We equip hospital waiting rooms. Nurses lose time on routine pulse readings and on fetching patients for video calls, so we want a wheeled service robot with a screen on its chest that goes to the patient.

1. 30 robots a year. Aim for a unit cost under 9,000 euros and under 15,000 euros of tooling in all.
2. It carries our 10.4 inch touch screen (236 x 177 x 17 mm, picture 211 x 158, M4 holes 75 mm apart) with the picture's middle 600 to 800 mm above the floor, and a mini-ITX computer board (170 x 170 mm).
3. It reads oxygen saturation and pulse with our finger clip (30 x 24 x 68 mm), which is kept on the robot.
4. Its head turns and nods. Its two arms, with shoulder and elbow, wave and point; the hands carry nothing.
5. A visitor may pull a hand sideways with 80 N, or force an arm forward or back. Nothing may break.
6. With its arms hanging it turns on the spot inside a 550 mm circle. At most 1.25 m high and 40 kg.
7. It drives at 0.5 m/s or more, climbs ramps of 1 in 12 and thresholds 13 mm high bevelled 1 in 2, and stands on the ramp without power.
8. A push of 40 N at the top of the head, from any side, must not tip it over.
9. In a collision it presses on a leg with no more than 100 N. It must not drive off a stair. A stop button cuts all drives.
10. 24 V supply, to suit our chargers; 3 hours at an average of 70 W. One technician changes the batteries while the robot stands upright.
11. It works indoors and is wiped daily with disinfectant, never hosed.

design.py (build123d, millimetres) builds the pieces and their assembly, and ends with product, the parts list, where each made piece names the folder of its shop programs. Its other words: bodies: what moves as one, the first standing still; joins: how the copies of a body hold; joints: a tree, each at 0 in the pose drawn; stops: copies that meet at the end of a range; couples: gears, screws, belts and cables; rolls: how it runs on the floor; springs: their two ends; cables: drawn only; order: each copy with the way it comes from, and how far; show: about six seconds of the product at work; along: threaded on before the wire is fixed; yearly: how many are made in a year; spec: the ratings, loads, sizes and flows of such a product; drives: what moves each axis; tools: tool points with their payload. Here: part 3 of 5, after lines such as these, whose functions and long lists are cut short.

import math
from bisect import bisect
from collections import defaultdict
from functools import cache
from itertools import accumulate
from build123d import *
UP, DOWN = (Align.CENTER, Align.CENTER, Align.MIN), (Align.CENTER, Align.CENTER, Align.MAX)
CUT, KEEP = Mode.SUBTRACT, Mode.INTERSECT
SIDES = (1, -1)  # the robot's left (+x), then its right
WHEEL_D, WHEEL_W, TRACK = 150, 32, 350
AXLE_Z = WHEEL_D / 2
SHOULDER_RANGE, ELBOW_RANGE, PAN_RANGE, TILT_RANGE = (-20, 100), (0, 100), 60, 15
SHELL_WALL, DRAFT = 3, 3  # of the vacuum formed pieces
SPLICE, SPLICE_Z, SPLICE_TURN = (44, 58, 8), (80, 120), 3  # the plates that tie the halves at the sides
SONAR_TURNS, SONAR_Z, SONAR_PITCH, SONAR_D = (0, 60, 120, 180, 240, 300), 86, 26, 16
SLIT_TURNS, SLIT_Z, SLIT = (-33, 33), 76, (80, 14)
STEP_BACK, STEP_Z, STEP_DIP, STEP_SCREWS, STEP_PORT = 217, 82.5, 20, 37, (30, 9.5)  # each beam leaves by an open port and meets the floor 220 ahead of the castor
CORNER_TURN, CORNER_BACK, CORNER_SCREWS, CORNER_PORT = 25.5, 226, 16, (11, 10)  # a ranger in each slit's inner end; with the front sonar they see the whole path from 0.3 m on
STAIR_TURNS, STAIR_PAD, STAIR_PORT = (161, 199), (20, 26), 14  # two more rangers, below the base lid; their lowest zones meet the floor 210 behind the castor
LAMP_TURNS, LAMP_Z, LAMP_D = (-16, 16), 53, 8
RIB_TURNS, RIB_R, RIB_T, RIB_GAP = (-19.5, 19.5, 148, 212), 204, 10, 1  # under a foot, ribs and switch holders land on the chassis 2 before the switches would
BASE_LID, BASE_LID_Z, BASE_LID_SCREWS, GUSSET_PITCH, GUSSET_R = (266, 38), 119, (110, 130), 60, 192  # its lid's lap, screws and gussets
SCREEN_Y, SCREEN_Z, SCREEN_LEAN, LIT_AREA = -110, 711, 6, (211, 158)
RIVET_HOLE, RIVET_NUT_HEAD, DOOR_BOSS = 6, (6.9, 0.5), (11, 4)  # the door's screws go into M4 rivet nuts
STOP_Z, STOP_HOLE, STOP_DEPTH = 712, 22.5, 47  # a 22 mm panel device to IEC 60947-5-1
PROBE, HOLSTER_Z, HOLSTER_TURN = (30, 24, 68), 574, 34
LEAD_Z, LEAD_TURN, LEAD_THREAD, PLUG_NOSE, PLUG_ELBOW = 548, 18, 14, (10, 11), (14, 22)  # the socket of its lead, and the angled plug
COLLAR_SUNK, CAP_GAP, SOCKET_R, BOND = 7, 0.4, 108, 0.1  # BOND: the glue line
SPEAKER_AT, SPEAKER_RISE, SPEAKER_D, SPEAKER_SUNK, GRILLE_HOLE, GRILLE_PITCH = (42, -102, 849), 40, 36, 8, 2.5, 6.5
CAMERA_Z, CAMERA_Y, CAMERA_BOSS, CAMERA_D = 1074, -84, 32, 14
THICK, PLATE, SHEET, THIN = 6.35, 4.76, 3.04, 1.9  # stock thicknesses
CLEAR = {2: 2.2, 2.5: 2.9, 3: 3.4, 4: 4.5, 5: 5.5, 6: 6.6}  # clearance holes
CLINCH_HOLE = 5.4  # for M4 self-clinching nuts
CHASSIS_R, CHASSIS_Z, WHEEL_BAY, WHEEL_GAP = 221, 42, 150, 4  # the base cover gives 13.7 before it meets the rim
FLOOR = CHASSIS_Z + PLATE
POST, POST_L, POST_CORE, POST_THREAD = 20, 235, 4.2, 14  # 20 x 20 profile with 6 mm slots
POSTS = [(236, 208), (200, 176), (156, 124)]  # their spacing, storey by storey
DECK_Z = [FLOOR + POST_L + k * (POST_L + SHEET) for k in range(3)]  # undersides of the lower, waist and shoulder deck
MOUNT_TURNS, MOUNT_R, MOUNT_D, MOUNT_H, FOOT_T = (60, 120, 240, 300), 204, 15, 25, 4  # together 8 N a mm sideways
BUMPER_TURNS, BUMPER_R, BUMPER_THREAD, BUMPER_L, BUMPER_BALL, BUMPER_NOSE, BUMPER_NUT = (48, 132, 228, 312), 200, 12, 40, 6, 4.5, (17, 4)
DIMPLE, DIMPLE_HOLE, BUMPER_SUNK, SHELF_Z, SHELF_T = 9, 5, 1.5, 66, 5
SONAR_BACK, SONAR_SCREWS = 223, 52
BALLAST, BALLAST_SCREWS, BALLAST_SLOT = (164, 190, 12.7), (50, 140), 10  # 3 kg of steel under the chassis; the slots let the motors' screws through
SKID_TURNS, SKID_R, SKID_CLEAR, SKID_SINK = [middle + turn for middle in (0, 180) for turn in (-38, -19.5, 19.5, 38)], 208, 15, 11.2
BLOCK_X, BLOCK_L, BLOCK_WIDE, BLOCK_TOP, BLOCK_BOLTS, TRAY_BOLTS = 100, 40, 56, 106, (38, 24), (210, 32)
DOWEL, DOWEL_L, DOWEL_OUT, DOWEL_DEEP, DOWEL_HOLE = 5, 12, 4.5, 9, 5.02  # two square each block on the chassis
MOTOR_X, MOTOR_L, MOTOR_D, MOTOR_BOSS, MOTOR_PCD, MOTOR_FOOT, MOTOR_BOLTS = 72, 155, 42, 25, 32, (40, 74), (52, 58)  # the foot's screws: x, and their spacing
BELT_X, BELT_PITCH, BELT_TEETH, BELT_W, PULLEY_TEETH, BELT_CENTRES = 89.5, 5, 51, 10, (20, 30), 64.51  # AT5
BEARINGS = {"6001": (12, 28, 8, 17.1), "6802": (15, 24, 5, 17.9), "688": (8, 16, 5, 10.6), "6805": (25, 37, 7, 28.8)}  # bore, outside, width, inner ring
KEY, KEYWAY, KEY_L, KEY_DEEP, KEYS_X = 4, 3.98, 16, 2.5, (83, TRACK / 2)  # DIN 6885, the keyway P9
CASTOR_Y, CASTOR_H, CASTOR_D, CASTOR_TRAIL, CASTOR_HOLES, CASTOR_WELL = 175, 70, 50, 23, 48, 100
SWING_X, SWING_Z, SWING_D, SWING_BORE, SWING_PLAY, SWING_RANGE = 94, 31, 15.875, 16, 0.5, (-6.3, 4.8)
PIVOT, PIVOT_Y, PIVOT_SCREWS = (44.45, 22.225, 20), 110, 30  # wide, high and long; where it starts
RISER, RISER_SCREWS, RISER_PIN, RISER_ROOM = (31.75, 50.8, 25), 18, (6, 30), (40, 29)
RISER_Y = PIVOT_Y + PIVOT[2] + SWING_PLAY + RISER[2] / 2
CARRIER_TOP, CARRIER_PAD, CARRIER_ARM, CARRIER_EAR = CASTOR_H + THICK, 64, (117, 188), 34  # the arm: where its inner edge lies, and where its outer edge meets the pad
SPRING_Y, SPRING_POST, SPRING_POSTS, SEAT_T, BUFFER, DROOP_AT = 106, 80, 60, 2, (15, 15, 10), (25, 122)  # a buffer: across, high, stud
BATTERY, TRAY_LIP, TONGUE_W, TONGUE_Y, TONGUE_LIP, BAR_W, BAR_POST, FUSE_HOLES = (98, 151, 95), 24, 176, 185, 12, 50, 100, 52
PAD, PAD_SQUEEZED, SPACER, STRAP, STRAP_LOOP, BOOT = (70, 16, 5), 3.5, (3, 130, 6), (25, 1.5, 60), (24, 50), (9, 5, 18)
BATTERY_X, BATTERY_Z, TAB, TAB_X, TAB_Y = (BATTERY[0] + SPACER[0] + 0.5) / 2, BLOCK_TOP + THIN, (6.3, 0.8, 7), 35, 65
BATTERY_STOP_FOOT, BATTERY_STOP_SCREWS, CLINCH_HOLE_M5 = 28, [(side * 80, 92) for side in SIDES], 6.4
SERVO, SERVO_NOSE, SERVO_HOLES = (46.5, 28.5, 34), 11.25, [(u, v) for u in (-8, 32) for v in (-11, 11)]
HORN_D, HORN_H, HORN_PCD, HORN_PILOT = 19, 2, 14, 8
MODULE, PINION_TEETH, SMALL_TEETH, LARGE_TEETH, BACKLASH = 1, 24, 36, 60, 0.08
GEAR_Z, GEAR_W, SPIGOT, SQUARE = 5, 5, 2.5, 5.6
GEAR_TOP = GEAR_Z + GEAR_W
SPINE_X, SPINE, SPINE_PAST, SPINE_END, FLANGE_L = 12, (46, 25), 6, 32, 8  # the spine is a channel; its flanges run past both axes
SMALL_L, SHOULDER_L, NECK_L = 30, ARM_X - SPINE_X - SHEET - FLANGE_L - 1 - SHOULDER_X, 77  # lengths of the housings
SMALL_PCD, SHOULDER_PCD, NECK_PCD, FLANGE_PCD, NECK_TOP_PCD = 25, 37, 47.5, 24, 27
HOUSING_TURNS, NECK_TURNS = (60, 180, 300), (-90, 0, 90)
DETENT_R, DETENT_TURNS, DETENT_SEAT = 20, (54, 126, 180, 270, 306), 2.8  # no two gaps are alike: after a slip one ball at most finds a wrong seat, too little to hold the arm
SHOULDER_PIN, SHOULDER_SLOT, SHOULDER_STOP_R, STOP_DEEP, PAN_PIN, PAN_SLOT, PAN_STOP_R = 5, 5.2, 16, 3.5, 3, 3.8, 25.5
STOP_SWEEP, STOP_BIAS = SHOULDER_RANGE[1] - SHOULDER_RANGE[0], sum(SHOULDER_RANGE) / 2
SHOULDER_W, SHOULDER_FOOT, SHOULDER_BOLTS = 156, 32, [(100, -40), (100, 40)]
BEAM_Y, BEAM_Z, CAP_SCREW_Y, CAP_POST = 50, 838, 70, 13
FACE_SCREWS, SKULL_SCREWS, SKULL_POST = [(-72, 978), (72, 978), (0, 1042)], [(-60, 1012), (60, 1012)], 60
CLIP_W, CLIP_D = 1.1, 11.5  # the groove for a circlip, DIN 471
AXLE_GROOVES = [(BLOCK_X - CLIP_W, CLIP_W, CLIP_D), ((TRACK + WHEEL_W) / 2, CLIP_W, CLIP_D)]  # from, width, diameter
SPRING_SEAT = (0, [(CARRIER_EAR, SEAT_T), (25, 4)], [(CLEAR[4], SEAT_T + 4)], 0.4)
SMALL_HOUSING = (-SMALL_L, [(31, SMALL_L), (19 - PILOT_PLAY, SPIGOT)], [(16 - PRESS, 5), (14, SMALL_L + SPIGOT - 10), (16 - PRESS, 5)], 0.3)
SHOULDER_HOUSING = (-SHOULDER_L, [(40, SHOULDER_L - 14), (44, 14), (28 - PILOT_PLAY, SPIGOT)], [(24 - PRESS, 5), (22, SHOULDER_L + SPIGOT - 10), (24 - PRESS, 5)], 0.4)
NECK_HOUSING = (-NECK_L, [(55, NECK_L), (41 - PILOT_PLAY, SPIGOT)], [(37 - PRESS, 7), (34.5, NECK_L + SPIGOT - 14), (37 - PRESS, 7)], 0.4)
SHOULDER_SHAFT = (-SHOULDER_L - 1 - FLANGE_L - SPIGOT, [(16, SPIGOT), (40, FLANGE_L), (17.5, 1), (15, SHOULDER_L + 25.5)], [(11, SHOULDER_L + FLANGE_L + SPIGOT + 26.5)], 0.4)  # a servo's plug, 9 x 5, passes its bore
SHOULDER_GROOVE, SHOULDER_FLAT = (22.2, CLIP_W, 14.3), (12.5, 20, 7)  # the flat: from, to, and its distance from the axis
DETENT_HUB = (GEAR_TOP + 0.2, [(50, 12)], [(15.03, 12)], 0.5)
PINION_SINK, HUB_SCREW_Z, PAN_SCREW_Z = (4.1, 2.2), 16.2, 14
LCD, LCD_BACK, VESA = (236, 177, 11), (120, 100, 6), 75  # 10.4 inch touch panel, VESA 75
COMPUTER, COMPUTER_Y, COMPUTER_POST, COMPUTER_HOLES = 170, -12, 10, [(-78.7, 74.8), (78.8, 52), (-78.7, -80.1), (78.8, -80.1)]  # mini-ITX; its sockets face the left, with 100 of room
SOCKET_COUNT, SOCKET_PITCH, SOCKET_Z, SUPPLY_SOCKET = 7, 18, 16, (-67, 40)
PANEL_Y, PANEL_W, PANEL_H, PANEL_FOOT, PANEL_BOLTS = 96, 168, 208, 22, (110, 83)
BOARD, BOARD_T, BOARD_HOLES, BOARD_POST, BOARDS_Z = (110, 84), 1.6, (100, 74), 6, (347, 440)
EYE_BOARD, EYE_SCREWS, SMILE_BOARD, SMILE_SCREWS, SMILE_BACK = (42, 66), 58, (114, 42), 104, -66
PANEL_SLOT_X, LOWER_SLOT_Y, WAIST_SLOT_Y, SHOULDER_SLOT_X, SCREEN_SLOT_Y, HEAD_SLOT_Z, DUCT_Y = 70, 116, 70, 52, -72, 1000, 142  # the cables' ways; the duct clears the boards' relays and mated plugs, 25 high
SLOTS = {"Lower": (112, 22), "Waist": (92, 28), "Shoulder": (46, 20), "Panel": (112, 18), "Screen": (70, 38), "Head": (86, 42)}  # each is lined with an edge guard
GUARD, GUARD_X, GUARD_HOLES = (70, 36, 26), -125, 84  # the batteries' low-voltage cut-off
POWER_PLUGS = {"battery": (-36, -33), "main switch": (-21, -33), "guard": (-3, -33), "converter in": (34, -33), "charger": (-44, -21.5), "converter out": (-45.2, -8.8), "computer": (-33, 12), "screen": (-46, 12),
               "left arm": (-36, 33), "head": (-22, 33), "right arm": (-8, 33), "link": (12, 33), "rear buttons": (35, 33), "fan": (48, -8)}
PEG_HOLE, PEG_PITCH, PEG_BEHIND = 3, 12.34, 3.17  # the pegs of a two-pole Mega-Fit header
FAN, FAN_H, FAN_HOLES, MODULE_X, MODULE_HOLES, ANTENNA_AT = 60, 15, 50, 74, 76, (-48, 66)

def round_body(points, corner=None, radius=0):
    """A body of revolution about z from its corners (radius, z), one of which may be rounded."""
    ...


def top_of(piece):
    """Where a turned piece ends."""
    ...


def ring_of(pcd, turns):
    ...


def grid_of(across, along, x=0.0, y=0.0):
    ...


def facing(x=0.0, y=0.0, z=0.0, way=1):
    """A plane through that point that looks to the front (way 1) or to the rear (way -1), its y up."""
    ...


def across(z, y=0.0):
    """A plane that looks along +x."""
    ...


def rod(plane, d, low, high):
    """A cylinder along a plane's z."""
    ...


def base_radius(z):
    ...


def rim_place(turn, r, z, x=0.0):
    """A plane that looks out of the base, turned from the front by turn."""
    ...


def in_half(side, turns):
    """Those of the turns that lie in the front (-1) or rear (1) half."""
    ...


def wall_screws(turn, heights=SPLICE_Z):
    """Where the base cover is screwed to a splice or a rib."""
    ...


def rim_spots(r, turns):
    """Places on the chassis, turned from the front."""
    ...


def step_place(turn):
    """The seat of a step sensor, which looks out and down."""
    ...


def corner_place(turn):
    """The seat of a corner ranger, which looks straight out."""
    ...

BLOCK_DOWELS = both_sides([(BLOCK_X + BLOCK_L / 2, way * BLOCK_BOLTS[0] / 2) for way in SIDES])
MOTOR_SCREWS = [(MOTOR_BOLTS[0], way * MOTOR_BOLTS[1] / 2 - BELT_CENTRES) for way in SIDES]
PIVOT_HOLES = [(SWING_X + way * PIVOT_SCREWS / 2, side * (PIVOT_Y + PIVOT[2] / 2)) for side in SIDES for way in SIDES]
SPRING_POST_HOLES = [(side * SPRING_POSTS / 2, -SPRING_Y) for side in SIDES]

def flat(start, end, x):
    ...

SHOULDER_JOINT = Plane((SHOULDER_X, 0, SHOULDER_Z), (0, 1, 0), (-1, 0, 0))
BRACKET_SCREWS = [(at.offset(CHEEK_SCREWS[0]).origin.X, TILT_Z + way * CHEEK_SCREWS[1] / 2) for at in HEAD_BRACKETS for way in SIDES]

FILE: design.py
def make_head_plate():
    """Lies flat; its y is the robot's z."""
    half = [(62, 936), (79, 966), (79, 990), (66, 1022), (14, 1050)]
    with BuildPart() as plate:
        with BuildSketch() as outline:
            Polygon(*half, *[(-x, z) for x, z in half[::-1]], align=None)
            fillet(outline.vertices(), 8)
            with Locations((0, HEAD_SLOT_Z)):
                SlotOverall(*SLOTS["Head"], mode=CUT)  # for the leads of lamps and camera
        extrude(amount=SHEET)
        for d, places in ((CLEAR[3], FACE_SCREWS), (CLINCH_HOLE, SKULL_SCREWS), (3, BRACKET_SCREWS)):
            with Locations((0, 0, SHEET)), Locations(*places):
                Hole(d / 2)
    return plate.part


# ---------------------------------------------------------------- circuit boards, bare
def bare_board(size, screws, d):
    with BuildPart() as board:
        with BuildSketch():
            RectangleRounded(*size, 3)
            with Locations(*screws):
                Circle(d / 2, mode=CUT)
        extrude(amount=BOARD_T)
    return board.part


BOARD_SCREWS, EYE_BOARD_SCREWS, SMILE_BOARD_SCREWS = grid_of(*BOARD_HOLES), [(0, way * EYE_SCREWS / 2) for way in SIDES], [(way * SMILE_SCREWS / 2, 0) for way in SIDES]


def make_power_board():
    with BuildPart() as board:
        add(bare_board(BOARD, BOARD_SCREWS, 3.2))
        with Locations(POWER_PLUGS["converter out"]), Locations((0, -PEG_BEHIND)), GridLocations(PEG_PITCH, 0, 2, 1):
            Hole(PEG_HOLE / 2)
    return board.part


def make_drive_board():
    return bare_board(BOARD, BOARD_SCREWS, 3.2)


def make_eye_board():
    return bare_board(EYE_BOARD, EYE_BOARD_SCREWS, 2.7)


def make_smile_board():
    return bare_board(SMILE_BOARD, SMILE_BOARD_SCREWS, 2.7)


# ---------------------------------------------------------------- bought parts, drawn simply
SCREW_HEADS = {"ISO4762": {2: (3.8, 2, 1.5), 3: (5.5, 3, 2.5)}, "ISO7380": {2.5: (4.7, 1.4, 1.5), 3: (5.7, 1.65, 2), 4: (7.6, 2.2, 2.5), 5: (9.5, 2.75, 3), 6: (10.5, 3.3, 4)},
               "TAPPING": {2.2: (4.2, 1.8, 1.4), 2.9: (5.5, 2.4, 2)}, "ISO4026": {4: (0, 0, 2), 5: (0, 0, 2.5)}}  # head diameter, head height, key


def make_screw(standard, d, length):
    across_head, high, key = SCREW_HEADS[standard][d]
    tip = (0.1 * d, 0.8 * d) if standard == "TAPPING" else (0.38 * d, 0.12 * d)
    head = {"ISO4762": [(1, 0), (1, 0.9), (0.92, 1)], "ISO4026": []}.get(standard, [(1, 0), (1, 0.2), (0.85, 0.6), (0.55, 1)])
    with BuildPart() as screw:
        add(round_body([(0, -length), (tip[0], -length), (d / 2, tip[1] - length), (d / 2, 0), *[(u * across_head / 2, v * high) for u, v in head], (0, high)]))
        with BuildSketch(Plane.XY.offset(high)):
            RegularPolygon(key / 2, 4 if standard == "TAPPING" else 6, major_radius=standard == "TAPPING")
        extrude(amount=-0.6 * (high or d), mode=CUT)
    return screw.part


def make_countersunk_screw(d, length):
    """ISO 10642; its top lies on z = 0."""
    with BuildPart() as screw:
        add(round_body([(0, -length), (0.4 * d, -length), (d / 2, 0.1 * d - length), (d / 2, -0.62 * d), (1.12 * d, 0), (0, 0)]))
        with BuildSketch():
            RegularPolygon(0.3 * d, 6, major_radius=False)
        extrude(amount=-0.44 * d, mode=CUT)
    return screw.part


def make_ring(bore, outside, high, low=0.0, edge=0.0):
    """A washer, a bearing's ring or a threaded insert."""
    with BuildPart() as ring:
        with Locations((0, 0, low)):
            Cylinder(outside / 2, high, align=UP)
            if bore:
                Cylinder(bore / 2, high, align=UP, mode=CUT)
        if edge:
            chamfer(ring.edges().filter_by(GeomType.CIRCLE), edge)
    return ring.part


def make_spring_pin(d, length):
    """As it is drawn into its hole; free, it is an eighth larger."""
    with BuildPart() as pin:
        add(make_ring(0.62 * d, d + 0.1, length, 0, 0.2))
        Box(d, 0.1 * d, 3 * length, align=(Align.MIN, Align.CENTER, Align.CENTER), mode=CUT)
    return pin.part


def make_inner_ring(size):
    bore, _, width, shoulder = BEARINGS[size]
    return make_ring(bore, shoulder, width, edge=0.3)


def make_outer_ring(size):
    _, outside, width, shoulder = BEARINGS[size]
    return make_ring(shoulder + 0.2, outside, width, edge=0.3)


def make_hexagon(flats, high, bore, deep, stud=0.0):
    """A nut, or a standoff with its stud."""
    with BuildPart() as hexagon:
        with BuildSketch():
            RegularPolygon(flats / 2, 6, major_radius=False)
        extrude(amount=high)
        with Locations((0, 0, high)):
            Hole(bore / 2, deep)
        if stud:
            Cylinder(bore / 2, stud, align=DOWN)
    return hexagon.part


def make_clinch_nut(d, shank, body):
    """Its shank stands in the sheet, below z = 0."""
    return make_round_unit([(d / 2, -0.9), (shank / 2, -0.9), (shank / 2, 0), (body / 2, 0), (body / 2, 2), (d / 2, 2)])


def make_lock_nut():
    with BuildPart() as nut:
        add(make_hexagon(7, 3.2, 4, 3.2))
        add(make_ring(4, 6.2, 1.8, 3.2))  # the nylon ring
    return nut.part


def make_edge_guard(slot, thickness=SHEET):
    """A rubber channel round a slot in a sheet that lies on z = 0."""
    long, wide = SLOTS[slot]
    with BuildPart() as guard:
        with BuildSketch(Plane.XY.offset(-1)):
            SlotOverall(long + 3, wide + 3)
            SlotOverall(long - 2, wide - 2, mode=CUT)
        extrude(amount=thickness + 2)
        with BuildSketch():
            SlotOverall(long + 4, wide + 4)
            SlotOverall(long, wide, mode=CUT)
        extrude(amount=thickness, mode=CUT)
    return guard.part


def make_thumb_screw():
    with BuildPart() as screw:
        add(round_body([(0, -10), (2, -10), (2.5, -9.5), (2.5, 0), (5, 0), (5, 7.5), (9.6, 7.5), (10, 7.9), (10, 11.1), (9.6, 11.5), (0, 11.5)]))
        with BuildSketch(Plane.XY.offset(11.5)):
            RegularPolygon(2, 6, major_radius=False)
        extrude(amount=-3, mode=CUT)
    return screw.part


def make_rivet_nut():
    """As it is set in the shell, with its collar behind."""
    back, r, (head, high) = -SHELL_WALL - 0.15, RIVET_HOLE / 2, RIVET_NUT_HEAD
    return make_round_unit([(2, -8.7), (r, -8.7), (r, back - 1.2), (4, back - 1.2), (4, back), (r, back), (r, 0), (head / 2, 0), (head / 2, high), (2.35, high), (2.35, -4.2), (2, -4.2)])


def make_pad(size):
    with BuildPart() as pad:
        Box(*size, align=DOWN)
    return pad.part


def make_circlip(d=CLIP_D):
    with BuildPart() as clip:
        with BuildSketch():
            with Locations((0.4, 0)):
                Circle(d / 2 + 1.5)
            with Locations((-d / 2 - 1.5, 0)):
                RectangleRounded(3.6, 7, 1.4)
                Rectangle(8, 1, mode=CUT)
                with GridLocations(0, 4, 1, 2):
                    Circle(0.7, mode=CUT)
            Circle(d / 2, mode=CUT)
        extrude(amount=1)
    return clip.part


def make_key():
    with BuildPart() as key:
        with BuildSketch():
            SlotOverall(KEY_L, KEY)
        extrude(amount=KEY)
    return key.part


def make_drive_wheel():
    with BuildPart() as wheel:
        r = WHEEL_D / 2
        add(round_body([(6, 0), (15, 0), (17, 12), (r - 16, 12), (r - 14, 0), (r, 0), (r, WHEEL_W), (r - 14, WHEEL_W), (r - 16, WHEEL_W - 12), (17, WHEEL_W - 12), (15, WHEEL_W), (6, WHEEL_W)]))
        fillet(wheel.edges().filter_by(GeomType.CIRCLE).group_by(SortBy.RADIUS)[-1], 6)
        with PolarLocations(38, 6):
            Cylinder(12, 2 * WHEEL_W, mode=CUT)
        Box(7.8, KEY, 2 * WHEEL_W, align=(Align.MIN, Align.CENTER, Align.CENTER), mode=CUT)
    return wheel.part


def make_gear_motor():
    """From the face back: gearbox, motor, brake and encoder."""
    with BuildPart() as motor:
        add(round_body([(0, -MOTOR_L), (18.8, -MOTOR_L), (18.8, 14 - MOTOR_L), (16, 14 - MOTOR_L), (16, -117), (20.9, -116), (20.9, -51), (20.4, -50.5), (MOTOR_D / 2, -50), (MOTOR_D / 2, 0), (MOTOR_BOSS / 2, 0), (MOTOR_BOSS / 2, 2.5), (4.1, 2.5), (4.1, -8), (0, -8)]))
        with PolarLocations(MOTOR_PCD / 2, 4, 45):
            Hole(4 / 2, 8)
        with Locations((0, 8, -MOTOR_L)):
            Box(20, 6, 5, align=DOWN)  # eight-way plug for motor, encoder and brake
    return motor.part


def make_gear_motor_shaft():
    with BuildPart() as shaft:
        add(make_ring(0, 8, 30, -8, 0.4))
        add(flat(4, 22, 3), mode=CUT)
    return shaft.part


PULLEYS = {20: (30.61, 36, 23, 6, 8, 4), 30: (46.53, 51, 34, 8, 12, 5)}  # over the teeth, flanges, hub, hub length, bore, set screw


def make_pulley(count):
    """The middle of its teeth lies on z = 0."""
    over, flanges, hub, long, bore, screw = PULLEYS[count]
    with BuildPart() as pulley:
        with BuildSketch():
            Circle(over / 2)
            with PolarLocations(over / 2, count):
                Polygon((0.3, 2), (-1.3, 1.3), (-1.3, -1.3), (0.3, -2), align=None, mode=CUT)
        extrude(amount=6, both=True)
        with Locations((0, 0, -6.75), (0, 0, 6.75)):
            Cylinder(flanges / 2, 1.5)
        with Locations((0, 0, -7.5)):
            Cylinder(hub / 2, long, align=DOWN)
        Cylinder(bore / 2, 40, mode=CUT)
        if bore == 12:
            Box(7.8, KEY, 40, align=(Align.MIN, Align.CENTER, Align.CENTER), mode=CUT)
        add(rod(across(-7.5 - long / 2), screw, 0, 20), mode=CUT)
    return pulley.part


BELT_R = [count * BELT_PITCH / (2 * math.pi) for count in PULLEY_TEETH]
BELT_SLANT = math.asin((BELT_R[0] - BELT_R[1]) / BELT_CENTRES)
BELT_RUN = BELT_CENTRES * math.cos(BELT_SLANT)


def belt_point(s, out):
    """The point that lies s along the belt from the top of the motor's pulley, and that far outside the pitch line."""
    (r1, r2), a = BELT_R, BELT_SLANT
    wrap = r2 * (math.pi - 2 * a)
    if s < BELT_RUN:
        return (r1 + out) * math.sin(a) + s * math.cos(a), (r1 + out) * math.cos(a) - s * math.sin(a)
    if s < BELT_RUN + wrap:
        t = math.pi / 2 - a - (s - BELT_RUN) / r2
        return BELT_CENTRES + (r2 + out) * math.cos(t), (r2 + out) * math.sin(t)
    s -= BELT_RUN + wrap
    if s < BELT_RUN:
        return BELT_CENTRES + (r2 + out) * math.sin(a) - s * math.cos(a), -(r2 + out) * math.cos(a) - s * math.sin(a)
    t = a - math.pi / 2 - (s - BELT_RUN) / r1
    return (r1 + out) * math.cos(t), (r1 + out) * math.sin(t)


def make_belt():
    with BuildPart() as belt:
        with BuildSketch():
            with BuildLine():
                upper = [belt_point(s, 0.9) for s in (0, BELT_RUN)]
                lower = [(x, -y) for x, y in upper]
                Line(*upper)
                ThreePointArc(upper[1], (BELT_CENTRES + BELT_R[1] + 0.9, 0), lower[1])
                Line(*lower)
                ThreePointArc(lower[0], (-BELT_R[0] - 0.9, 0), upper[0])
            make_face()
            Polygon(*[belt_point((k + 0.5) * BELT_PITCH + u, out) for k in range(BELT_TEETH) for u, out in ((-1.8, -0.58), (-1.25, -1.78), (1.25, -1.78), (1.8, -0.58))][::-1], align=None, mode=CUT)
        extrude(amount=BELT_W / 2, both=True)
    return belt.part


def make_castor_plate():
    with BuildPart() as plate:
        with BuildSketch():
            RectangleRounded(60, 60, 6)
            with GridLocations(CASTOR_HOLES, CASTOR_HOLES, 2, 2):
                Circle(3.1, mode=CUT)
        extrude(amount=-2)
        add(round_body([(0, -2), (19, -2), (20, -5.6), (4, -5.6), (4, -12.1), (6, -12.1), (5, -14), (0, -14)]))  # upper race and king pin
    return plate.part


def make_castor_fork():
    axle = CASTOR_D / 2 - CASTOR_H
    with BuildPart() as fork:
        with BuildSketch(Plane.XZ):
            with Locations((-CASTOR_TRAIL, axle)):
                Circle(8)
            with Locations((0, -14)):
                Rectangle(40, 8)
            make_hull()
        extrude(amount=14.5, both=True)
        with Locations((0, 0, -12)):
            Box(100, 25, 60, align=DOWN, mode=CUT)
        add(round_body([(0, -10), (20, -10), (18.5, -5.7), (0, -5.7)]))  # lower race
        Cylinder(4.1, 30, mode=CUT)
        add(rod(facing(-CASTOR_TRAIL, 0, axle), 6, -17, 17))
    return fork.part


def make_castor_wheel():
    with BuildPart() as wheel:
        at = facing(-CASTOR_TRAIL, 0, CASTOR_D / 2 - CASTOR_H)
        add(rod(at, CASTOR_D, -10, 10))
        fillet(wheel.edges().filter_by(GeomType.CIRCLE), 3)
        add(rod(at, 14, -12.3, 12.3))
        add(rod(at, 6.2, -13, 13), mode=CUT)
    return wheel.part


def make_servo():
    long, wide, deep = SERVO
    with BuildPart() as case:
        with BuildSketch(), Locations((long / 2 - SERVO_NOSE, 0)):
            RectangleRounded(long, wide, 3)
        extrude(amount=-deep)
        Hole(HORN_D / 2 + 0.1, 1.6)
        with Locations(*SERVO_HOLES):
            Hole(2.5 / 2, 4)
        with Locations((long - SERVO_NOSE, 0, -deep + 10)), GridLocations(0, 12, 1, 2):
            Box(8, 9, 5, mode=CUT)  # two keyed bus sockets
    return case.part


def make_servo_horn():
    with BuildPart() as horn:
        add(round_body([(0, -1.6), (HORN_D / 2, -1.6), (HORN_D / 2, HORN_H), (HORN_PILOT / 2 - 0.02, HORN_H), (HORN_PILOT / 2 - 0.02, HORN_H + 2), (0, HORN_H + 2)]))
        with Locations((0, 0, HORN_H)), PolarLocations(HORN_PCD / 2, 4):
            Hole(2 / 2, 3.3)
    return horn.part


def make_plunger():
    """Its nose lies on z = 0, and the ball stands out below."""
    with BuildPart() as plunger:
        add(make_ring(0, 6, 14, 0, 0.5))
        with Locations((0, 0, math.sqrt(1.75 ** 2 - DETENT_SEAT ** 2 / 4) - 0.2)):
            Sphere(1.75)
        with Locations((0, 0, 14)):
            Box(1, 8, 3, mode=CUT)
    return plunger.part

def make_rubber_mount():
    with BuildPart() as mount:
        Cylinder(MOUNT_D / 2, MOUNT_H, align=UP)
        Cylinder(4 / 2, 4, align=UP, mode=CUT)
        with Locations((0, 0, MOUNT_H)):
            Cylinder(4 / 2, 10, align=UP)
    return mount.part


def make_buffer():
    """Its stud points down from z = 0."""
    across_rubber, high, stud = BUFFER
    return make_round_unit([(0, -stud), (2, -stud), (2, 0), (across_rubber / 2, 0), (across_rubber / 2, high), (0, high)])


def make_battery():
    with BuildPart() as battery:
        with BuildSketch():
            RectangleRounded(*BATTERY[:2], 3)
        extrude(amount=BATTERY[2])
        with Locations((0, TAB_Y, BATTERY[2])), GridLocations(2 * TAB_X, 0, 2, 1):
            Box(*TAB, align=UP)  # 6.3 mm tabs
    return battery.part


def make_battery_strap():
    """In its battery's frame: stuck to the front, the top and the back, where it ends in a loop."""
    (wide, thick, down), (out, high), (_, long, top) = STRAP, STRAP_LOOP, BATTERY
    with BuildPart() as strap:
        with BuildSketch(Plane.YZ):
            with Locations((0, top + thick)):
                Rectangle(long + 2 * thick, down, align=(Align.CENTER, Align.MAX))
            with Locations((0, top)):
                Rectangle(long, top, align=(Align.CENTER, Align.MAX), mode=CUT)
            with Locations(((long + out) / 2, top - high / 2)):
                SlotOverall(high, out, rotation=90)
                SlotOverall(high - 2 * thick, out - 2 * thick, rotation=90, mode=CUT)
        extrude(amount=wide / 2, both=True)
    return strap.part


def make_terminal_boot():
    """A receptacle in its insulating sleeve, which covers the tab down to the lid."""
    with BuildPart() as boot:
        with BuildSketch():
            RectangleRounded(*BOOT[:2], 1.5)
        extrude(amount=BOOT[2])
        Box(TAB[0], TAB[1], TAB[2] + 1, align=UP, mode=CUT)
    return boot.part


def make_bumper_switch():
    """A threaded barrel; the tip of its ball lies on z = 0, and travels 3."""
    with BuildPart() as switch:
        add(make_ring(0, BUMPER_THREAD, BUMPER_L, BUMPER_NOSE, 0.5))
        with Locations((0, 0, BUMPER_BALL / 2)):
            Sphere(BUMPER_BALL / 2)
    return switch.part


def make_sonar():
    with BuildPart() as sonar:
        with BuildSketch():
            RectangleRounded(59, 20, 2)
            with GridLocations(SONAR_SCREWS, 0, 2, 1):
                Circle(1.2, mode=CUT)
        extrude(amount=-BOARD_T)
        with GridLocations(SONAR_PITCH, 0, 2, 1):
            Cylinder(SONAR_D / 2, 12.5, align=UP)
            with Locations((0, 0, 12.5)):
                Hole(SONAR_D / 2 - 1.5, 0.8)
        with Locations((0, 5, -BOARD_T)):
            Box(12, 5, 6, align=DOWN)  # socket
    return sonar.part


def make_step_sensor():
    with BuildPart() as sensor:
        with BuildSketch():
            SlotOverall(44.5, 7.5)
            with GridLocations(STEP_SCREWS, 0, 2, 1):
                Circle(1.2, mode=CUT)
        extrude(amount=-1.5)
        with Locations((0, 0, 5)):
            Box(29.5, 13, 13.5)
    return sensor.part


def make_corner_ranger():
    with BuildPart() as ranger:
        with BuildSketch():
            RectangleRounded(12, CORNER_SCREWS + 6, 2)
            with GridLocations(0, CORNER_SCREWS, 1, 2):
                Circle(1.2, mode=CUT)
        extrude(amount=-BOARD_T)
        Box(8, 7, 6, align=UP)  # the sensor under its cover glass
        with Locations((0, 0, -BOARD_T)):
            Box(10, 5, 4, align=DOWN)  # socket
    return ranger.part


def make_floor_lamp():
    """The flange lies inside the cover, on z = 0."""
    with BuildPart() as lamp:
        add(round_body([(0, -8), (3.5, -8), (3.5, -1.5), (5, -1.5), (5, 0), (LAMP_D / 2 - 0.05, 0), (LAMP_D / 2 - 0.05, 7.5), (0, 7.5)], 6, 3.5))
    return lamp.part


def make_panel_unit(barrel, bezel, deep):
    """A round unit for a panel hole; its bezel lies on z = 0."""
    with BuildPart() as unit:
        add(round_body([(0, -deep), (barrel / 2, -deep), (barrel / 2, 0), (bezel / 2, 0), (bezel / 2, 1), (bezel / 2 - 1.5, 2.5), (barrel / 2 - 1.5, 2.5), (barrel / 2 - 1.8, 1.6), (barrel / 2 - 2.1, 2.5), (0, 3)]))
    return unit.part


def make_stop_button():
    with BuildPart() as button:
        add(round_body([(0, -STOP_DEPTH), (10, -STOP_DEPTH), (10, -14), (11, -14), (11, 0), (14.75, 0), (14.75, 11), (10, 11), (10, 20), (20, 20), (20, 37), (0, 39)], 10, 6))
    return button.part


def make_insert_unit(hole, face, deep, mouth=None):
    """A switch or socket that snaps into a rectangular hole; its flange lies on z = 0."""
    with BuildPart() as unit:
        Box(hole[0] - 0.2, hole[1] - 0.2, deep, align=DOWN)
        Box(hole[0] + 1.8, hole[1] + 2.8, 2, align=UP)
        with Locations((0, 0, -2.1)), GridLocations(hole[0], 0, 2, 1):
            Box(0.8, 6, 2, align=DOWN)  # catches
        with Locations((0, 0, 2)):
            if mouth:
                with GridLocations(0, 8, 1, 2):
                    Box(*mouth, 9, align=DOWN, mode=CUT)
            else:
                Wedge(face[0], 5, face[1], 0, 0, 3, face[1], rotation=(90, 0, 0), align=(Align.CENTER, Align.MIN, Align.CENTER))
    return unit.part


def make_screen():
    with BuildPart() as screen:
        Box(*LCD, align=DOWN)
        with Locations((0, 0, -LCD[2])):
            Box(*LCD_BACK, align=DOWN)
        Box(*LIT_AREA, 0.3, align=DOWN, mode=CUT)
        with Locations((0, 0, -LCD[2] - LCD_BACK[2])), GridLocations(VESA, VESA, 2, 2):
            Cylinder(4 / 2, 8, align=UP, mode=CUT)
    return screen.part


def make_computer():
    with BuildPart() as computer:
        with BuildSketch():
            Rectangle(COMPUTER, COMPUTER)
            with Locations(*COMPUTER_HOLES):
                Circle(2, mode=CUT)
        extrude(amount=BOARD_T)
        with Locations((0, 0, BOARD_T)):
            with Locations((-10, -10)), GridLocations(7, 0, 11, 1):
                Box(1.6, 70, 28, align=UP)  # heat sink
            for at, size in (((-10, -10), (74, 70, 5)), ((0, 73), (130, 24, 30)), ((55, -10), (8, 100, 24)), ((-10, -68), (70, 30, 9)), (SUPPLY_SOCKET, (10, 10, 13))):  # its foot, ports, memory, disk, supply socket
                with Locations(at):
                    Box(*size, align=UP)
            with Locations((0, COMPUTER / 2, SOCKET_Z)), GridLocations(SOCKET_PITCH, 0, SOCKET_COUNT, 1):
                Box(13, 16, 6, mode=CUT)
    return computer.part


def make_module(size, screws):
    """A boxed unit on a flange with two holes along x."""
    with BuildPart() as module:
        with BuildSketch():
            RectangleRounded(screws + 10, size[1], 3)
            with GridLocations(screws, 0, 2, 1):
                Circle(1.7, mode=CUT)
        extrude(amount=2)
        with BuildSketch():
            RectangleRounded(*size[:2], 3)
        extrude(amount=size[2])
    return module.part


def make_fan():
    with BuildPart() as fan:
        with BuildSketch():
            RectangleRounded(FAN, FAN, 4)
            Circle(FAN / 2 - 1.5, mode=CUT)
            with GridLocations(FAN_HOLES, FAN_HOLES, 2, 2):
                Circle(1.7, mode=CUT)
            Circle(13)
            with PolarLocations(20, 7):
                Rectangle(19, 5, rotation=20)
        extrude(amount=FAN_H)
    return fan.part


def make_round_unit(points):
    with BuildPart() as unit:
        add(round_body(points))
    return unit.part


SPEAKER = [(0, -8), (8, -8), (8, -5), (SPEAKER_D / 2 - 2, -2.5), (SPEAKER_D / 2, -2.5), (SPEAKER_D / 2, 0), (SPEAKER_D / 2 - 2, 0), (6, -2.5), (0, -1.5)]
CAMERA = [(0, -20), (3.5, -20), (3.5, -24), (CAMERA_D / 2, -24), (CAMERA_D / 2, 0), (5, 0), (4, -1.5), (0, -0.5)]  # its lead plugs in at the back
ANTENNA = [(0, -10), (3, -10), (3, 0), (5, 0), (5, 16), (4, 50), (0, 50)]
PROBE_SOCKET = [(0, -22), (LEAD_THREAD / 2, -22), (LEAD_THREAD / 2, 0), (9, 0), (9, 1.5), (8, 2.5), (PLUG_NOSE[0] / 2, 2.5), (PLUG_NOSE[0] / 2, 2 - PLUG_NOSE[1]), (0, 2 - PLUG_NOSE[1])]
SLEEVE = [(3, -8), (5.2, -8), (5.6, -7), (5.6, 0), (7.2, 0), (7.2, 1.5), (4, 1.5), (3, 0.3)]


def make_probe_plug():
    """In its socket's frame; the lead leaves downward."""
    (nose, deep), (out, down) = PLUG_NOSE, PLUG_ELBOW
    with BuildPart() as plug:
        add(round_body([(0, 2.5 - deep), (nose / 2 - 0.5, 2.5 - deep), (nose / 2, 3 - deep), (nose / 2, 2.5), (6.5, 2.5), (6.5, out + 6), (0, out + 6)], 5, 1.5))
        add(facing(0, 0, out) * round_body([(0, 0), (4.2, 0), (4.2, down / 2), (2.5, down), (0, down)]))
    return plug.part


def make_probe():
    """The finger clip, standing with its mouth down."""
    with BuildPart() as probe:
        with BuildSketch():
            RectangleRounded(*PROBE[:2], 6)
        extrude(amount=PROBE[2])
        fillet(probe.edges().group_by(Axis.Z)[-1], 5)
        Box(40, 1.5, 44, align=UP, mode=CUT)  # between the jaws
        with BuildSketch():
            Ellipse(9, 6)
        extrude(amount=36, mode=CUT)
    return probe.part


# ---------------------------------------------------------------- where each copy goes, in the order of assembly
PLACES, BODIES, JOINS, JOINTS, COUPLES, DRIVES, STOPS, SPRINGS, ORDER = defaultdict(list), defaultdict(list, frame=[]), [], [], [], [], [], [], []
HAND = {1: "left", -1: "right"}
HALF_TURN = {1: Rot(0, 0, 0), -1: Rot(0, 0, 180)}  # the right drive and arm are the left ones turned half round
ABOVE, BELOW, FRONT, REAR = (0, 0, 1), (0, 0, -1), (0, -1, 0), (0, 1, 0)
FLIP = Rot(180, 0, 0)


def world(at, point=(0, 0, 0)):
    return [round(v, 3) for v in (at * Pos(*point)).position]


def way_of(at, way=ABOVE):
    return [round(v, 5) for v in (at * Pos(*way)).position - at.position]


def copy_of(piece, at, body="frame"):
    PLACES[piece].append(at)
    BODIES[body].append(f"{piece}-{len(PLACES[piece])}")
    return BODIES[body][-1]


def fit(steps, piece, at, body="frame", way=ABOVE, travel=40, join=None, then=None):
    """Puts one copy in, coming from that way of its own frame; join: (the copy that holds it, how); then: further moves on its way out."""
    copy = copy_of(piece, at, body)
    steps.append({"put": [copy]} | ({"path": [[v * travel for v in way_of(at, way)], *then]} if then else {"from": way_of(at, way), "travel": travel}))
    if join:
        JOINS.append([copy, *join])
    return copy


def fit_unit(steps, parts, at, way=ABOVE, travel=40):
    """Puts in the parts (piece, body) of one bought unit."""
    copies = [copy_of(piece, at, body) for piece, body in parts]
    steps.append({"put": copies, "from": way_of(at, way), "travel": travel})
    return copies


def fit_all(steps, piece, at, spots, body="frame", travel=22):
    """Puts in screws or standoffs that stand side by side in the plane at."""
    copies = [copy_of(piece, at * Pos(*spot), body) for spot in spots]
    steps.append({"put": copies, "from": way_of(at), "travel": travel})
    return copies


def fit_clinch_nuts(steps, sheet, at, spots, body="frame", d=4):
    JOINS.extend([nut, sheet, "press"] for nut in fit_all(steps, f"Clinch nut M{d}", at, spots, body, 8))


def fit_guard(steps, sheet, slot, at, body="frame"):
    fit(steps, f"{slot} edge guard", at, body, travel=10, join=(sheet, "snap"))


def fit_group(steps, name, group, way, travel):
    steps += [{"group": name, "steps": group}, {"put": ["@" + name], "from": list(way), "travel": travel}]


def from_below(z, spots):
    """The plane and spots of screws that go in upward."""
    return Pos(0, 0, z) * FLIP, [(x, -y) for x, y in spots]


def hinge(name, on, moves, at, way=ABOVE, span=None):
    JOINTS.append({"name": name, "type": "hinge", "on": on, "moves": moves, "at": world(at), "axis": way_of(at, way)} | ({"range": list(span)} if span else {}))


def fit_bearings(steps, size, at, low, high, seat, fixed, moving):
    """Presses a bearing into each end of a bore that runs from low to high."""
    for z, way in ((low, BELOW), (high - BEARINGS[size][2], ABOVE)):
        outer, _ = fit_unit(steps, [(f"Bearing {size} outer ring", fixed), (f"Bearing {size} inner ring", moving)], at * Pos(0, 0, z), way, 14)
        JOINS.append([outer, seat, "press"])


def wheel_drive(side):
    name, turn, unit, block = HAND[side], HALF_TURN[side], [], []
    wheel, motor = f"{name} wheel", f"{name} motor"
    along = Plane((0, 0, AXLE_Z), (0, 1, 0), (1, 0, 0)).location  # z runs out along the axle, x toward it from the motor
    first = math.ceil(BELT_RUN / BELT_PITCH) + 0.5  # the pulleys stand so that the belt's teeth lie in their grooves
    shaft = turn * Pos(0, -BELT_CENTRES, 0) * along * Rot(0, 0, 90 - math.degrees(BELT_SLANT - BELT_PITCH / 2 / BELT_R[0]))
    axle = turn * along * Rot(0, 0, 90 - math.degrees(BELT_SLANT + (first * BELT_PITCH - BELT_RUN) / BELT_R[1]))
    seat = fit(block, "Bearing block", turn * along * Pos(0, 0, BLOCK_X))
    fit_bearings(block, "6001", turn * along, BLOCK_X, BLOCK_X + BLOCK_L, seat, "frame", wheel)
    spindle = fit(block, "Axle", axle, wheel, travel=80)
    fit(block, "Circlip", axle * Pos(0, 0, BLOCK_X - 1), wheel, BELOW, 35, (spindle, "snap"))
    for x in KEYS_X:
        fit(block, "Key", axle * Plane((6 - KEY_DEEP, 0, x), (0, 0, 1), (1, 0, 0)).location, wheel, travel=10, join=(spindle, "press"))
    large = fit(block, "Wheel pulley", axle * Pos(0, 0, BELT_X), wheel, BELOW)
    fit(block, "Set screw M5x8", axle * across(BELT_X - 11.5).offset(6 - KEY_DEEP + KEY + 8).location, wheel, travel=14)
    fit(block, "Drive wheel", axle * Pos(0, 0, (TRACK - WHEEL_W) / 2), wheel)
    fit(block, "Circlip", axle * Pos(0, 0, AXLE_GROOVES[1][0] + 0.05), wheel, travel=10, join=(spindle, "snap"))
    for x, y in BLOCK_DOWELS[:2]:
        fit(block, "Block dowel", turn * Pos(x, y, FLOOR - DOWEL_OUT), way=BELOW, travel=14, join=(seat, "press"))
    fit_group(ORDER, f"{name} axle", block, ABOVE, 130)
    fit_all(ORDER, "Screw M6x16", *from_below(CHASSIS_Z, [(side * x, y) for x, y in grid_of(*BLOCK_BOLTS[::-1], BLOCK_X + BLOCK_L / 2)]))
    bracket, face = turn * Pos(0, -BELT_CENTRES, 0), turn * Pos(0, -BELT_CENTRES, 0) * along * Pos(0, 0, MOTOR_X)
    fit_clinch_nuts(unit, fit(unit, "Motor bracket", bracket), turn * Pos(0, 0, FLOOR + SHEET), MOTOR_SCREWS)
    by = [copy_of("Gear motor", face), copy_of("Gear motor shaft", shaft * Pos(0, 0, MOTOR_X), motor)]
    unit.append({"put": by, "from": way_of(face, BELOW), "travel": 60})
    fit_all(unit, "Screw M4x8", face * Pos(0, 0, SHEET), ring_of(MOTOR_PCD, (45, 135, 225, 315)))
    small = fit(unit, "Motor pulley", shaft * Pos(0, 0, BELT_X), motor)
    fit(unit, "Set screw M4x8", shaft * across(BELT_X - 10.5).offset(3 + 8).location, motor, travel=14)
    fit_group(ORDER, f"{name} motor unit", unit, ABOVE, 80)
    belt = copy_of("Belt", bracket * along * Pos(0, 0, BELT_X))
    ORDER.append({"put": [belt], "in_place": "wound"})  # it is endless, and is slipped over the flanges while the motor is slid in
    fit_all(ORDER, "Screw M4x10", *from_below(CHASSIS_Z, [(side * x, side * y) for x, y in MOTOR_SCREWS]))
    hinge(wheel, "frame", wheel, along)
    hinge(motor, "frame", motor, Pos(0, -side * BELT_CENTRES, 0) * along)
    COUPLES.append({"follows": motor, "drive": wheel, "between": [small, large], "belt": belt})
    # 110 rpm through 20 : 30, and 1.35 N m an ampere at the wheel. The driver stops at 4 A; climbing a threshold bevelled 1 in 2 asks 4.6 N m. At the limit the belt pulls 226 N, 0.7 of what it bears.
    # Without current the brake holds 0.025 x 51 x 1.5 = 1.9 N m at the wheel, where a ramp of 1 in 12 asks 1.2; it stops the robot from full speed in 0.12 m.
    DRIVES.append({"joint": wheel, "by": by, "rated": 2.8, "peak": 5.4, "speed": 440, "brake": True})


def castors():
    frame, group = "castor frame", []
    shaft = fit(group, "Swing shaft", facing(SWING_X, 0, SWING_Z).location, frame)
    for side in SIDES:
        fit(group, "Swing bearing", facing(SWING_X, side * PIVOT_Y, SWING_Z, -side).location, travel=50)
        at = facing(SWING_X, side * (RISER_Y - RISER[2] / 2), SWING_Z, -side).location
        riser = fit(group, "Castor riser", at, frame, travel=30)
        pin = fit(group, "Riser pin", at * across(RISER[2] / 2).offset(-RISER_PIN[1] / 2).location * Rot(0, 0, 90), frame, travel=35, join=(riser, "press"))
        JOINS.append([pin, shaft, "press"])
    fit_group(ORDER, "swing shaft unit", group, BELOW, 40)
    fit_all(ORDER, "Screw M5x16", Pos(0, 0, FLOOR), PIVOT_HOLES)
    droop = fit(ORDER, "Buffer", Pos(*DROOP_AT, FLOOR), travel=14)
    hinge(frame, "frame", frame, Pos(SWING_X, 0, SWING_Z), REAR, SWING_RANGE)
    for side, name in ((1, "rear castor"), (-1, "front castor")):
        group, plate = [], Pos(0, side * CASTOR_Y, CASTOR_H) * Rot(0, 0, -90)
        fit(group, "Castor carrier", Pos(0, 0, CASTOR_H) if side > 0 else Pos(0, 0, CARRIER_TOP) * FLIP, frame)
        fit_unit(group, [("Castor plate", frame), ("Castor fork", name + " fork"), ("Castor wheel", name + " wheel")], plate, BELOW)
        fit_all(group, "Screw M6x8", *from_below(CASTOR_H - 2, grid_of(CASTOR_HOLES, CASTOR_HOLES, 0, side * CASTOR_Y)), frame, 12)
        fit_group(ORDER, name + " unit", group, ABOVE, 130)
        fit_all(ORDER, "Screw M6x16", Pos(SWING_X, side * RISER_Y, CARRIER_TOP), [(way * RISER_SCREWS / 2, 0) for way in SIDES], frame)
        hinge(name + " swivel", frame, name + " fork", plate)
        hinge(name + " wheel", name + " fork", name + " wheel", plate * Pos(-CASTOR_TRAIL, 0, CASTOR_D / 2 - CASTOR_H), REAR)

    def seat(steps, at, body):  # the buffer's stud screws the seat down
        fit(steps, "Spring seat", at, body, travel=10)
        return fit(steps, "Buffer", at * Pos(0, 0, top_of(SPRING_SEAT)), body, travel=14)

    group, ear, cap = [], Pos(0, -SPRING_Y, CARRIER_TOP), Pos(0, -SPRING_Y, FLOOR + SPRING_POST)
    lower = seat(ORDER, ear, frame)
    fit_all(ORDER, "Standoff M5x80", Pos(0, 0, FLOOR), SPRING_POST_HOLES, travel=60)
    spring = fit(ORDER, "Castor spring", ear * Pos(0, 0, SEAT_T), travel=55)
    fit(group, "Spring cap", cap)
    upper = seat(group, cap * FLIP, "frame")
    fit_group(ORDER, "spring cap unit", group, ABOVE, 30)
    fit_all(ORDER, "Screw M5x12", Pos(0, 0, FLOOR + SPRING_POST + SHEET), SPRING_POST_HOLES)
    SPRINGS.append({"copy": spring, "from": [frame, world(ear, (0, 0, SEAT_T))], "to": ["frame", world(cap, (0, 0, -SEAT_T))]})
    STOPS.extend({"joint": frame, "at": at, "between": pair} for at, pair in zip(SWING_RANGE, (["Castor carrier-1", droop], [lower, upper])))


def base():
    fit(ORDER, "Chassis", Pos(0, 0, CHASSIS_Z))
    fit(ORDER, "Ballast plate", Pos(0, 0, CHASSIS_Z - BALLAST[2]), way=BELOW)
    fit_all(ORDER, "Screw M5x16", Pos(0, 0, FLOOR), grid_of(*BALLAST_SCREWS))
    for side in SIDES:
        wheel_drive(side)
    castors()
    for spot in rim_spots(SKID_R, SKID_TURNS):
        fit(ORDER, "Skid", Pos(*spot), way=BELOW, travel=12)
        fit(ORDER, "Countersunk screw M5x16", Pos(*spot, FLOOR), travel=22)
    fit_all(ORDER, "Post", Pos(0, 0, FLOOR), grid_of(*POSTS[0]), travel=90)
    fit_all(ORDER, "Screw M5x12", *from_below(CHASSIS_Z, grid_of(*POSTS[0])))


def battery_bay():
    """The standoffs and a strip guide the batteries, and the bar keeps them down. Their fuse stays out of its holder until they are in and their tabs are covered."""
    floor, group = Pos(0, 0, BATTERY_Z), []
    bar, lip = floor * Pos(0, 0, BAR_POST), facing(0, -BATTERY[1] / 2 - PAD_SQUEEZED, BLOCK_TOP + TRAY_LIP - PAD[1] / 2).location
    tray = fit(group, "Battery tray", Pos(0, 0, BLOCK_TOP))
    fit_clinch_nuts(group, tray, *from_below(BLOCK_TOP, BATTERY_STOP_SCREWS), d=5)
    fit(group, "Battery spacer", floor * Pos(0, 0, SPACER[2]), join=(tray, "glue"))
    for side in SIDES:
        fit(group, "Battery pad", lip * Pos(side * BATTERY_X, 0, 0), way=BELOW, join=(tray, "glue"))
    fit_group(ORDER, "battery tray unit", group, ABOVE, 200)
    fit_all(ORDER, "Standoff M5x100", floor, grid_of(*TRAY_BOLTS), travel=190)
    group = []
    strip = fit(group, "Battery bar", bar)
    for side in SIDES:  # each battery's strap slides under one, and squeezes it
        fit(group, "Battery pad", bar * Pos(side * BATTERY_X, 0, 0), way=BELOW, join=(strip, "glue"))
    fit(group, "Battery fuse", bar * Pos(0, 0, SHEET))
    fit_all(group, "Screw M3x6", bar * Pos(0, 0, SHEET + 2), [(side * FUSE_HOLES / 2, 0) for side in SIDES])
    fit_group(ORDER, "battery bar unit", group, ABOVE, 90)
    fit_all(ORDER, "Screw M5x12", bar * Pos(0, 0, SHEET), grid_of(*TRAY_BOLTS))


def bumper_place(turn):
    """The tip of a bumper switch."""
    return Rot(0, 0, turn) * Pos(0, -BUMPER_R, FLOOR - BUMPER_SUNK)


def base_covers():
    # Tied together, the halves are the bumper: they give on their rubber mounts and trip the switches, but are listed with the frame
    for side, name in ((1, "Rear"), (-1, "Front")):
        group = []
        cover = fit(group, f"{name} base cover", Pos())
        for turn in in_half(side, SONAR_TURNS):
            at, board = Rot(0, 0, turn), rim_place(turn, SONAR_BACK, SONAR_Z).location
            fit(group, "Sonar holder" if turn in MOUNT_TURNS else "Middle sonar holder", at, way=REAR, join=(cover, "glue"))
            fit(group, "Sonar", board, way=BELOW, travel=70, then=[[0, 0, -90]])
            fit_all(group, "Tapping screw 2.2x6.5", board * Pos(0, 0, -BOARD_T) * FLIP, [(way * SONAR_SCREWS / 2, 0) for way in SIDES])
            if turn in MOUNT_TURNS:
                fit(group, "Rubber mount", at * Pos(0, -MOUNT_R, FLOOR), way=BELOW)
                fit(group, "Lock nut M4", at * Pos(0, -MOUNT_R, FLOOR + MOUNT_H + FOOT_T), travel=12, then=[way_of(at, (0, 50, 0)), [0, 0, -90]])
        for turn in in_half(side, SLIT_TURNS):
            hand = 1 if turn > 0 else -1
            back, corner = step_place(turn).location, corner_place(hand * CORNER_TURN).location
            fit(group, f"{HAND[hand].title()} slit window", Rot(0, 0, turn), way=REAR, join=(cover, "glue"))
            fit(group, "Corner ranger", corner, way=BELOW)
            fit_all(group, "Tapping screw 2.2x6.5", corner * Pos(0, 0, -BOARD_T) * FLIP, [(0, way * CORNER_SCREWS / 2) for way in SIDES])
            fit(group, "Step sensor", back, way=BELOW)
            fit_all(group, "Tapping screw 2.2x6.5", back * Pos(0, 0, -1.5) * FLIP, [(way * STEP_SCREWS / 2, 0) for way in SIDES])
        for turn in in_half(side, STAIR_TURNS):
            seat = corner_place(turn).location
            fit(group, "Stair ranger holder", Rot(0, 0, turn), way=REAR, join=(cover, "glue"))
            fit(group, "Corner ranger", seat, way=BELOW)
            fit_all(group, "Tapping screw 2.2x6.5", seat * Pos(0, 0, -BOARD_T) * FLIP, [(0, way * CORNER_SCREWS / 2) for way in SIDES])
        for turn in in_half(side, BUMPER_TURNS):  # the nuts set each switch's height
            unit, shelf = [], Rot(0, 0, turn) * Pos(0, -BUMPER_R, SHELF_Z)
            JOINS.append([fit(unit, "Switch holder", Rot(0, 0, turn)), cover, "glue"])
            fit(unit, "Bumper switch", bumper_place(turn))
            for at in (shelf * FLIP, shelf * Pos(0, 0, SHELF_T)):
                fit(unit, "Switch nut", at, travel=25)
            fit_group(group, f"bumper switch at {turn}", unit, way_of(Rot(0, 0, turn), REAR), 50)
        for turn in in_half(side, LAMP_TURNS):
            fit(group, "Floor lamp", rim_place(turn, base_radius(LAMP_Z) - SHELL_WALL - 0.35, LAMP_Z).location, way=BELOW, join=(cover, "glue"))
        for turn in in_half(side, RIB_TURNS):
            unit = []
            rib = fit(unit, "Cover rib", Rot(0, 0, turn))
            for at in wall_screws(turn, BASE_LID_SCREWS) * (side > 0):
                fit(unit, "Insert M4", at.offset(-SHELL_WALL - 2 * BOND).location, travel=10, join=(rib, "press"))  # melted in
            fit_group(group, f"rib at {turn}", unit, way_of(Rot(0, 0, turn), (0, 0.8, -0.6)), 50)
            JOINS.append([rib, cover, "glue"])
        screws = [at.offset(0.02).location for hand in SIDES for at in wall_screws(hand * (90 + side * SPLICE_TURN))]
        if side > 0:
            for hand in SIDES:
                unit = []
                splice = fit(unit, "Base splice", HALF_TURN[hand])
                for at in [at for way in SIDES for at in wall_screws(hand * (90 + way * SPLICE_TURN))]:
                    fit(unit, "Insert M4", at.offset(-SHELL_WALL - 2 * BOND).location, travel=10, join=(splice, "press"))  # melted in
                fit_group(group, f"{HAND[hand]} splice", unit, (-hand, 0, 0), 30)
            for at in screws:
                fit(group, "Screw M4x8", at, travel=12)
        whole = f"{name.lower()} base cover unit"
        ORDER.extend([{"group": whole, "steps": group}, {"put": ["@" + whole], "path": [[0, 0, BUMPER_SUNK + 0.3], [0, side * 280, 0]]}])
    for at in screws:
        fit(ORDER, "Screw M4x8", at, travel=12)
    fit_all(ORDER, "Screw M4x8", *from_below(CHASSIS_Z, rim_spots(MOUNT_R, MOUNT_TURNS)))


def geared_joint(steps, name, at, fixed, moving, kind, angle=0.0):
    """Housing, bearings, servo and pinion of a joint, on the plate that is there. Gives the servo's two parts and the pinion."""
    piece, sizes, size, pcd, turns, count = {"small": ("Small housing", SMALL_HOUSING, "688", SMALL_PCD, HOUSING_TURNS, SMALL_TEETH),
                                             "shoulder": ("Shoulder housing", SHOULDER_HOUSING, "6802", SHOULDER_PCD, HOUSING_TURNS, LARGE_TEETH),
                                             "pan": ("Neck housing", NECK_HOUSING, "6805", NECK_PCD, NECK_TURNS, LARGE_TEETH)}[kind]
    seat = fit(steps, piece, at, fixed, BELOW, 20)
    fit_all(steps, "Screw M3x8", at * Pos(0, 0, SHEET), ring_of(pcd, turns), fixed, 12)
    fit_bearings(steps, size, at, sizes[0], SPIGOT, seat, fixed, moving)
    case, rotor = at * Pos(MODULE * (PINION_TEETH + count) / 2, 0, 0), name + " pinion"
    horn = case * Rot(0, 0, (180 - angle * count) / PINION_TEETH)
    by = [copy_of("Servo", case, fixed), copy_of("Servo horn", horn, rotor)]
    steps.append({"put": by, "from": way_of(at, BELOW), "travel": 20})
    fit_all(steps, "Screw M2.5x6", case * Pos(0, 0, SHEET), SERVO_HOLES, fixed, 12)
    pinion = fit(steps, "Pinion", horn, rotor, travel=14)
    fit_all(steps, "Screw M2x8", horn * Pos(0, 0, GEAR_TOP - PINION_SINK[1]), ring_of(HORN_PCD, (0, 90, 180, 270)), rotor, 12)
    return {"name": name, "fixed": fixed, "moving": moving, "at": at, "case": case, "by": by, "pinion": pinion, "ratio": count / PINION_TEETH}


def close_joint(joint, gear, way, span, speed):
    """Lists a geared joint with its pinion and drive. The servo gives 0.8 N m rated; its current limit is set to 1 N m, to spare fingers and teeth."""
    name, ratio = joint["name"], joint["ratio"]
    hinge(name, joint["fixed"], joint["moving"], joint["at"], way, span)
    hinge(name + " pinion", joint["fixed"], name + " pinion", joint["case"], way)
    COUPLES.append({"follows": name + " pinion", "drive": name, "ratio": -ratio, "between": [joint["pinion"], gear]})
    DRIVES.append({"joint": name, "by": joint["by"], "rated": round(0.8 * ratio, 1), "peak": ratio, "speed": speed})


def shoulder(steps, side):
    name, at, group = HAND[side], HALF_TURN[side] * SHOULDER_JOINT.location, []
    arm = f"{name} upper arm"
    bracket = fit(group, "Shoulder bracket", HALF_TURN[side])
    fit_clinch_nuts(group, bracket, HALF_TURN[side] * Pos(0, 0, DECK_Z[2] + 2 * SHEET), SHOULDER_BOLTS)
    fit_clinch_nuts(group, bracket, HALF_TURN[side] * across(BEAM_Z).offset(POST_L / 2).location * FLIP, [(way * CAP_SCREW_Y, 0) for way in SIDES])
    joint = geared_joint(group, f"{name} shoulder", at, "frame", arm, "shoulder")
    shaft = fit(group, "Shoulder shaft", at, arm, BELOW, 110)
    fit(group, "Shoulder stop pin", at * Pos(*ring_of(2 * SHOULDER_STOP_R, [180 - side * STOP_BIAS])[0], -SHOULDER_L - 1 - FLANGE_L), arm, BELOW, 14, (shaft, "press"))
    gear = fit(group, "Shoulder gear", at, arm)  # it drives through the plungers, and turns on the shaft when the arm is forced with over 3 N m
    fit(group, "Detent hub", at, arm)
    fit(group, "Set screw M5x16", at * across(HUB_SCREW_Z).offset(SHOULDER_FLAT[2] + 16).location, arm, travel=20)
    fit(group, "Shoulder circlip", at * Pos(0, 0, SHOULDER_GROOVE[0] + 0.05), arm, travel=10, join=(shaft, "snap"))
    fit_all(group, "Ball plunger", at * Pos(0, 0, DETENT_HUB[0]), ring_of(2 * DETENT_R, DETENT_TURNS), arm, 16)
    for mouth in (Pos(0, 0, top_of(SHOULDER_SHAFT)), Pos(0, 0, SHOULDER_SHAFT[0]) * FLIP):
        fit(group, "Cable sleeve", at * mouth, arm, travel=12, join=(shaft, "press"))
    close_joint(joint, gear, (0, 0, side), SHOULDER_RANGE, 60)
    fit_group(steps, f"{name} shoulder unit", group, ABOVE, 110)
    fit_all(steps, "Screw M4x10", *from_below(DECK_Z[2], [(side * x, side * y) for x, y in SHOULDER_BOLTS]))


def board_place(z):
    return facing(0, PANEL_Y + SHEET, z, -1).location


COMPUTER_PLACE = Pos(0, COMPUTER_Y, DECK_Z[0] + SHEET + COMPUTER_POST) * Rot(0, 0, -90)
GUARD_PLACE = Pos(GUARD_X, 0, DECK_Z[0] + SHEET) * Rot(0, 0, 90)
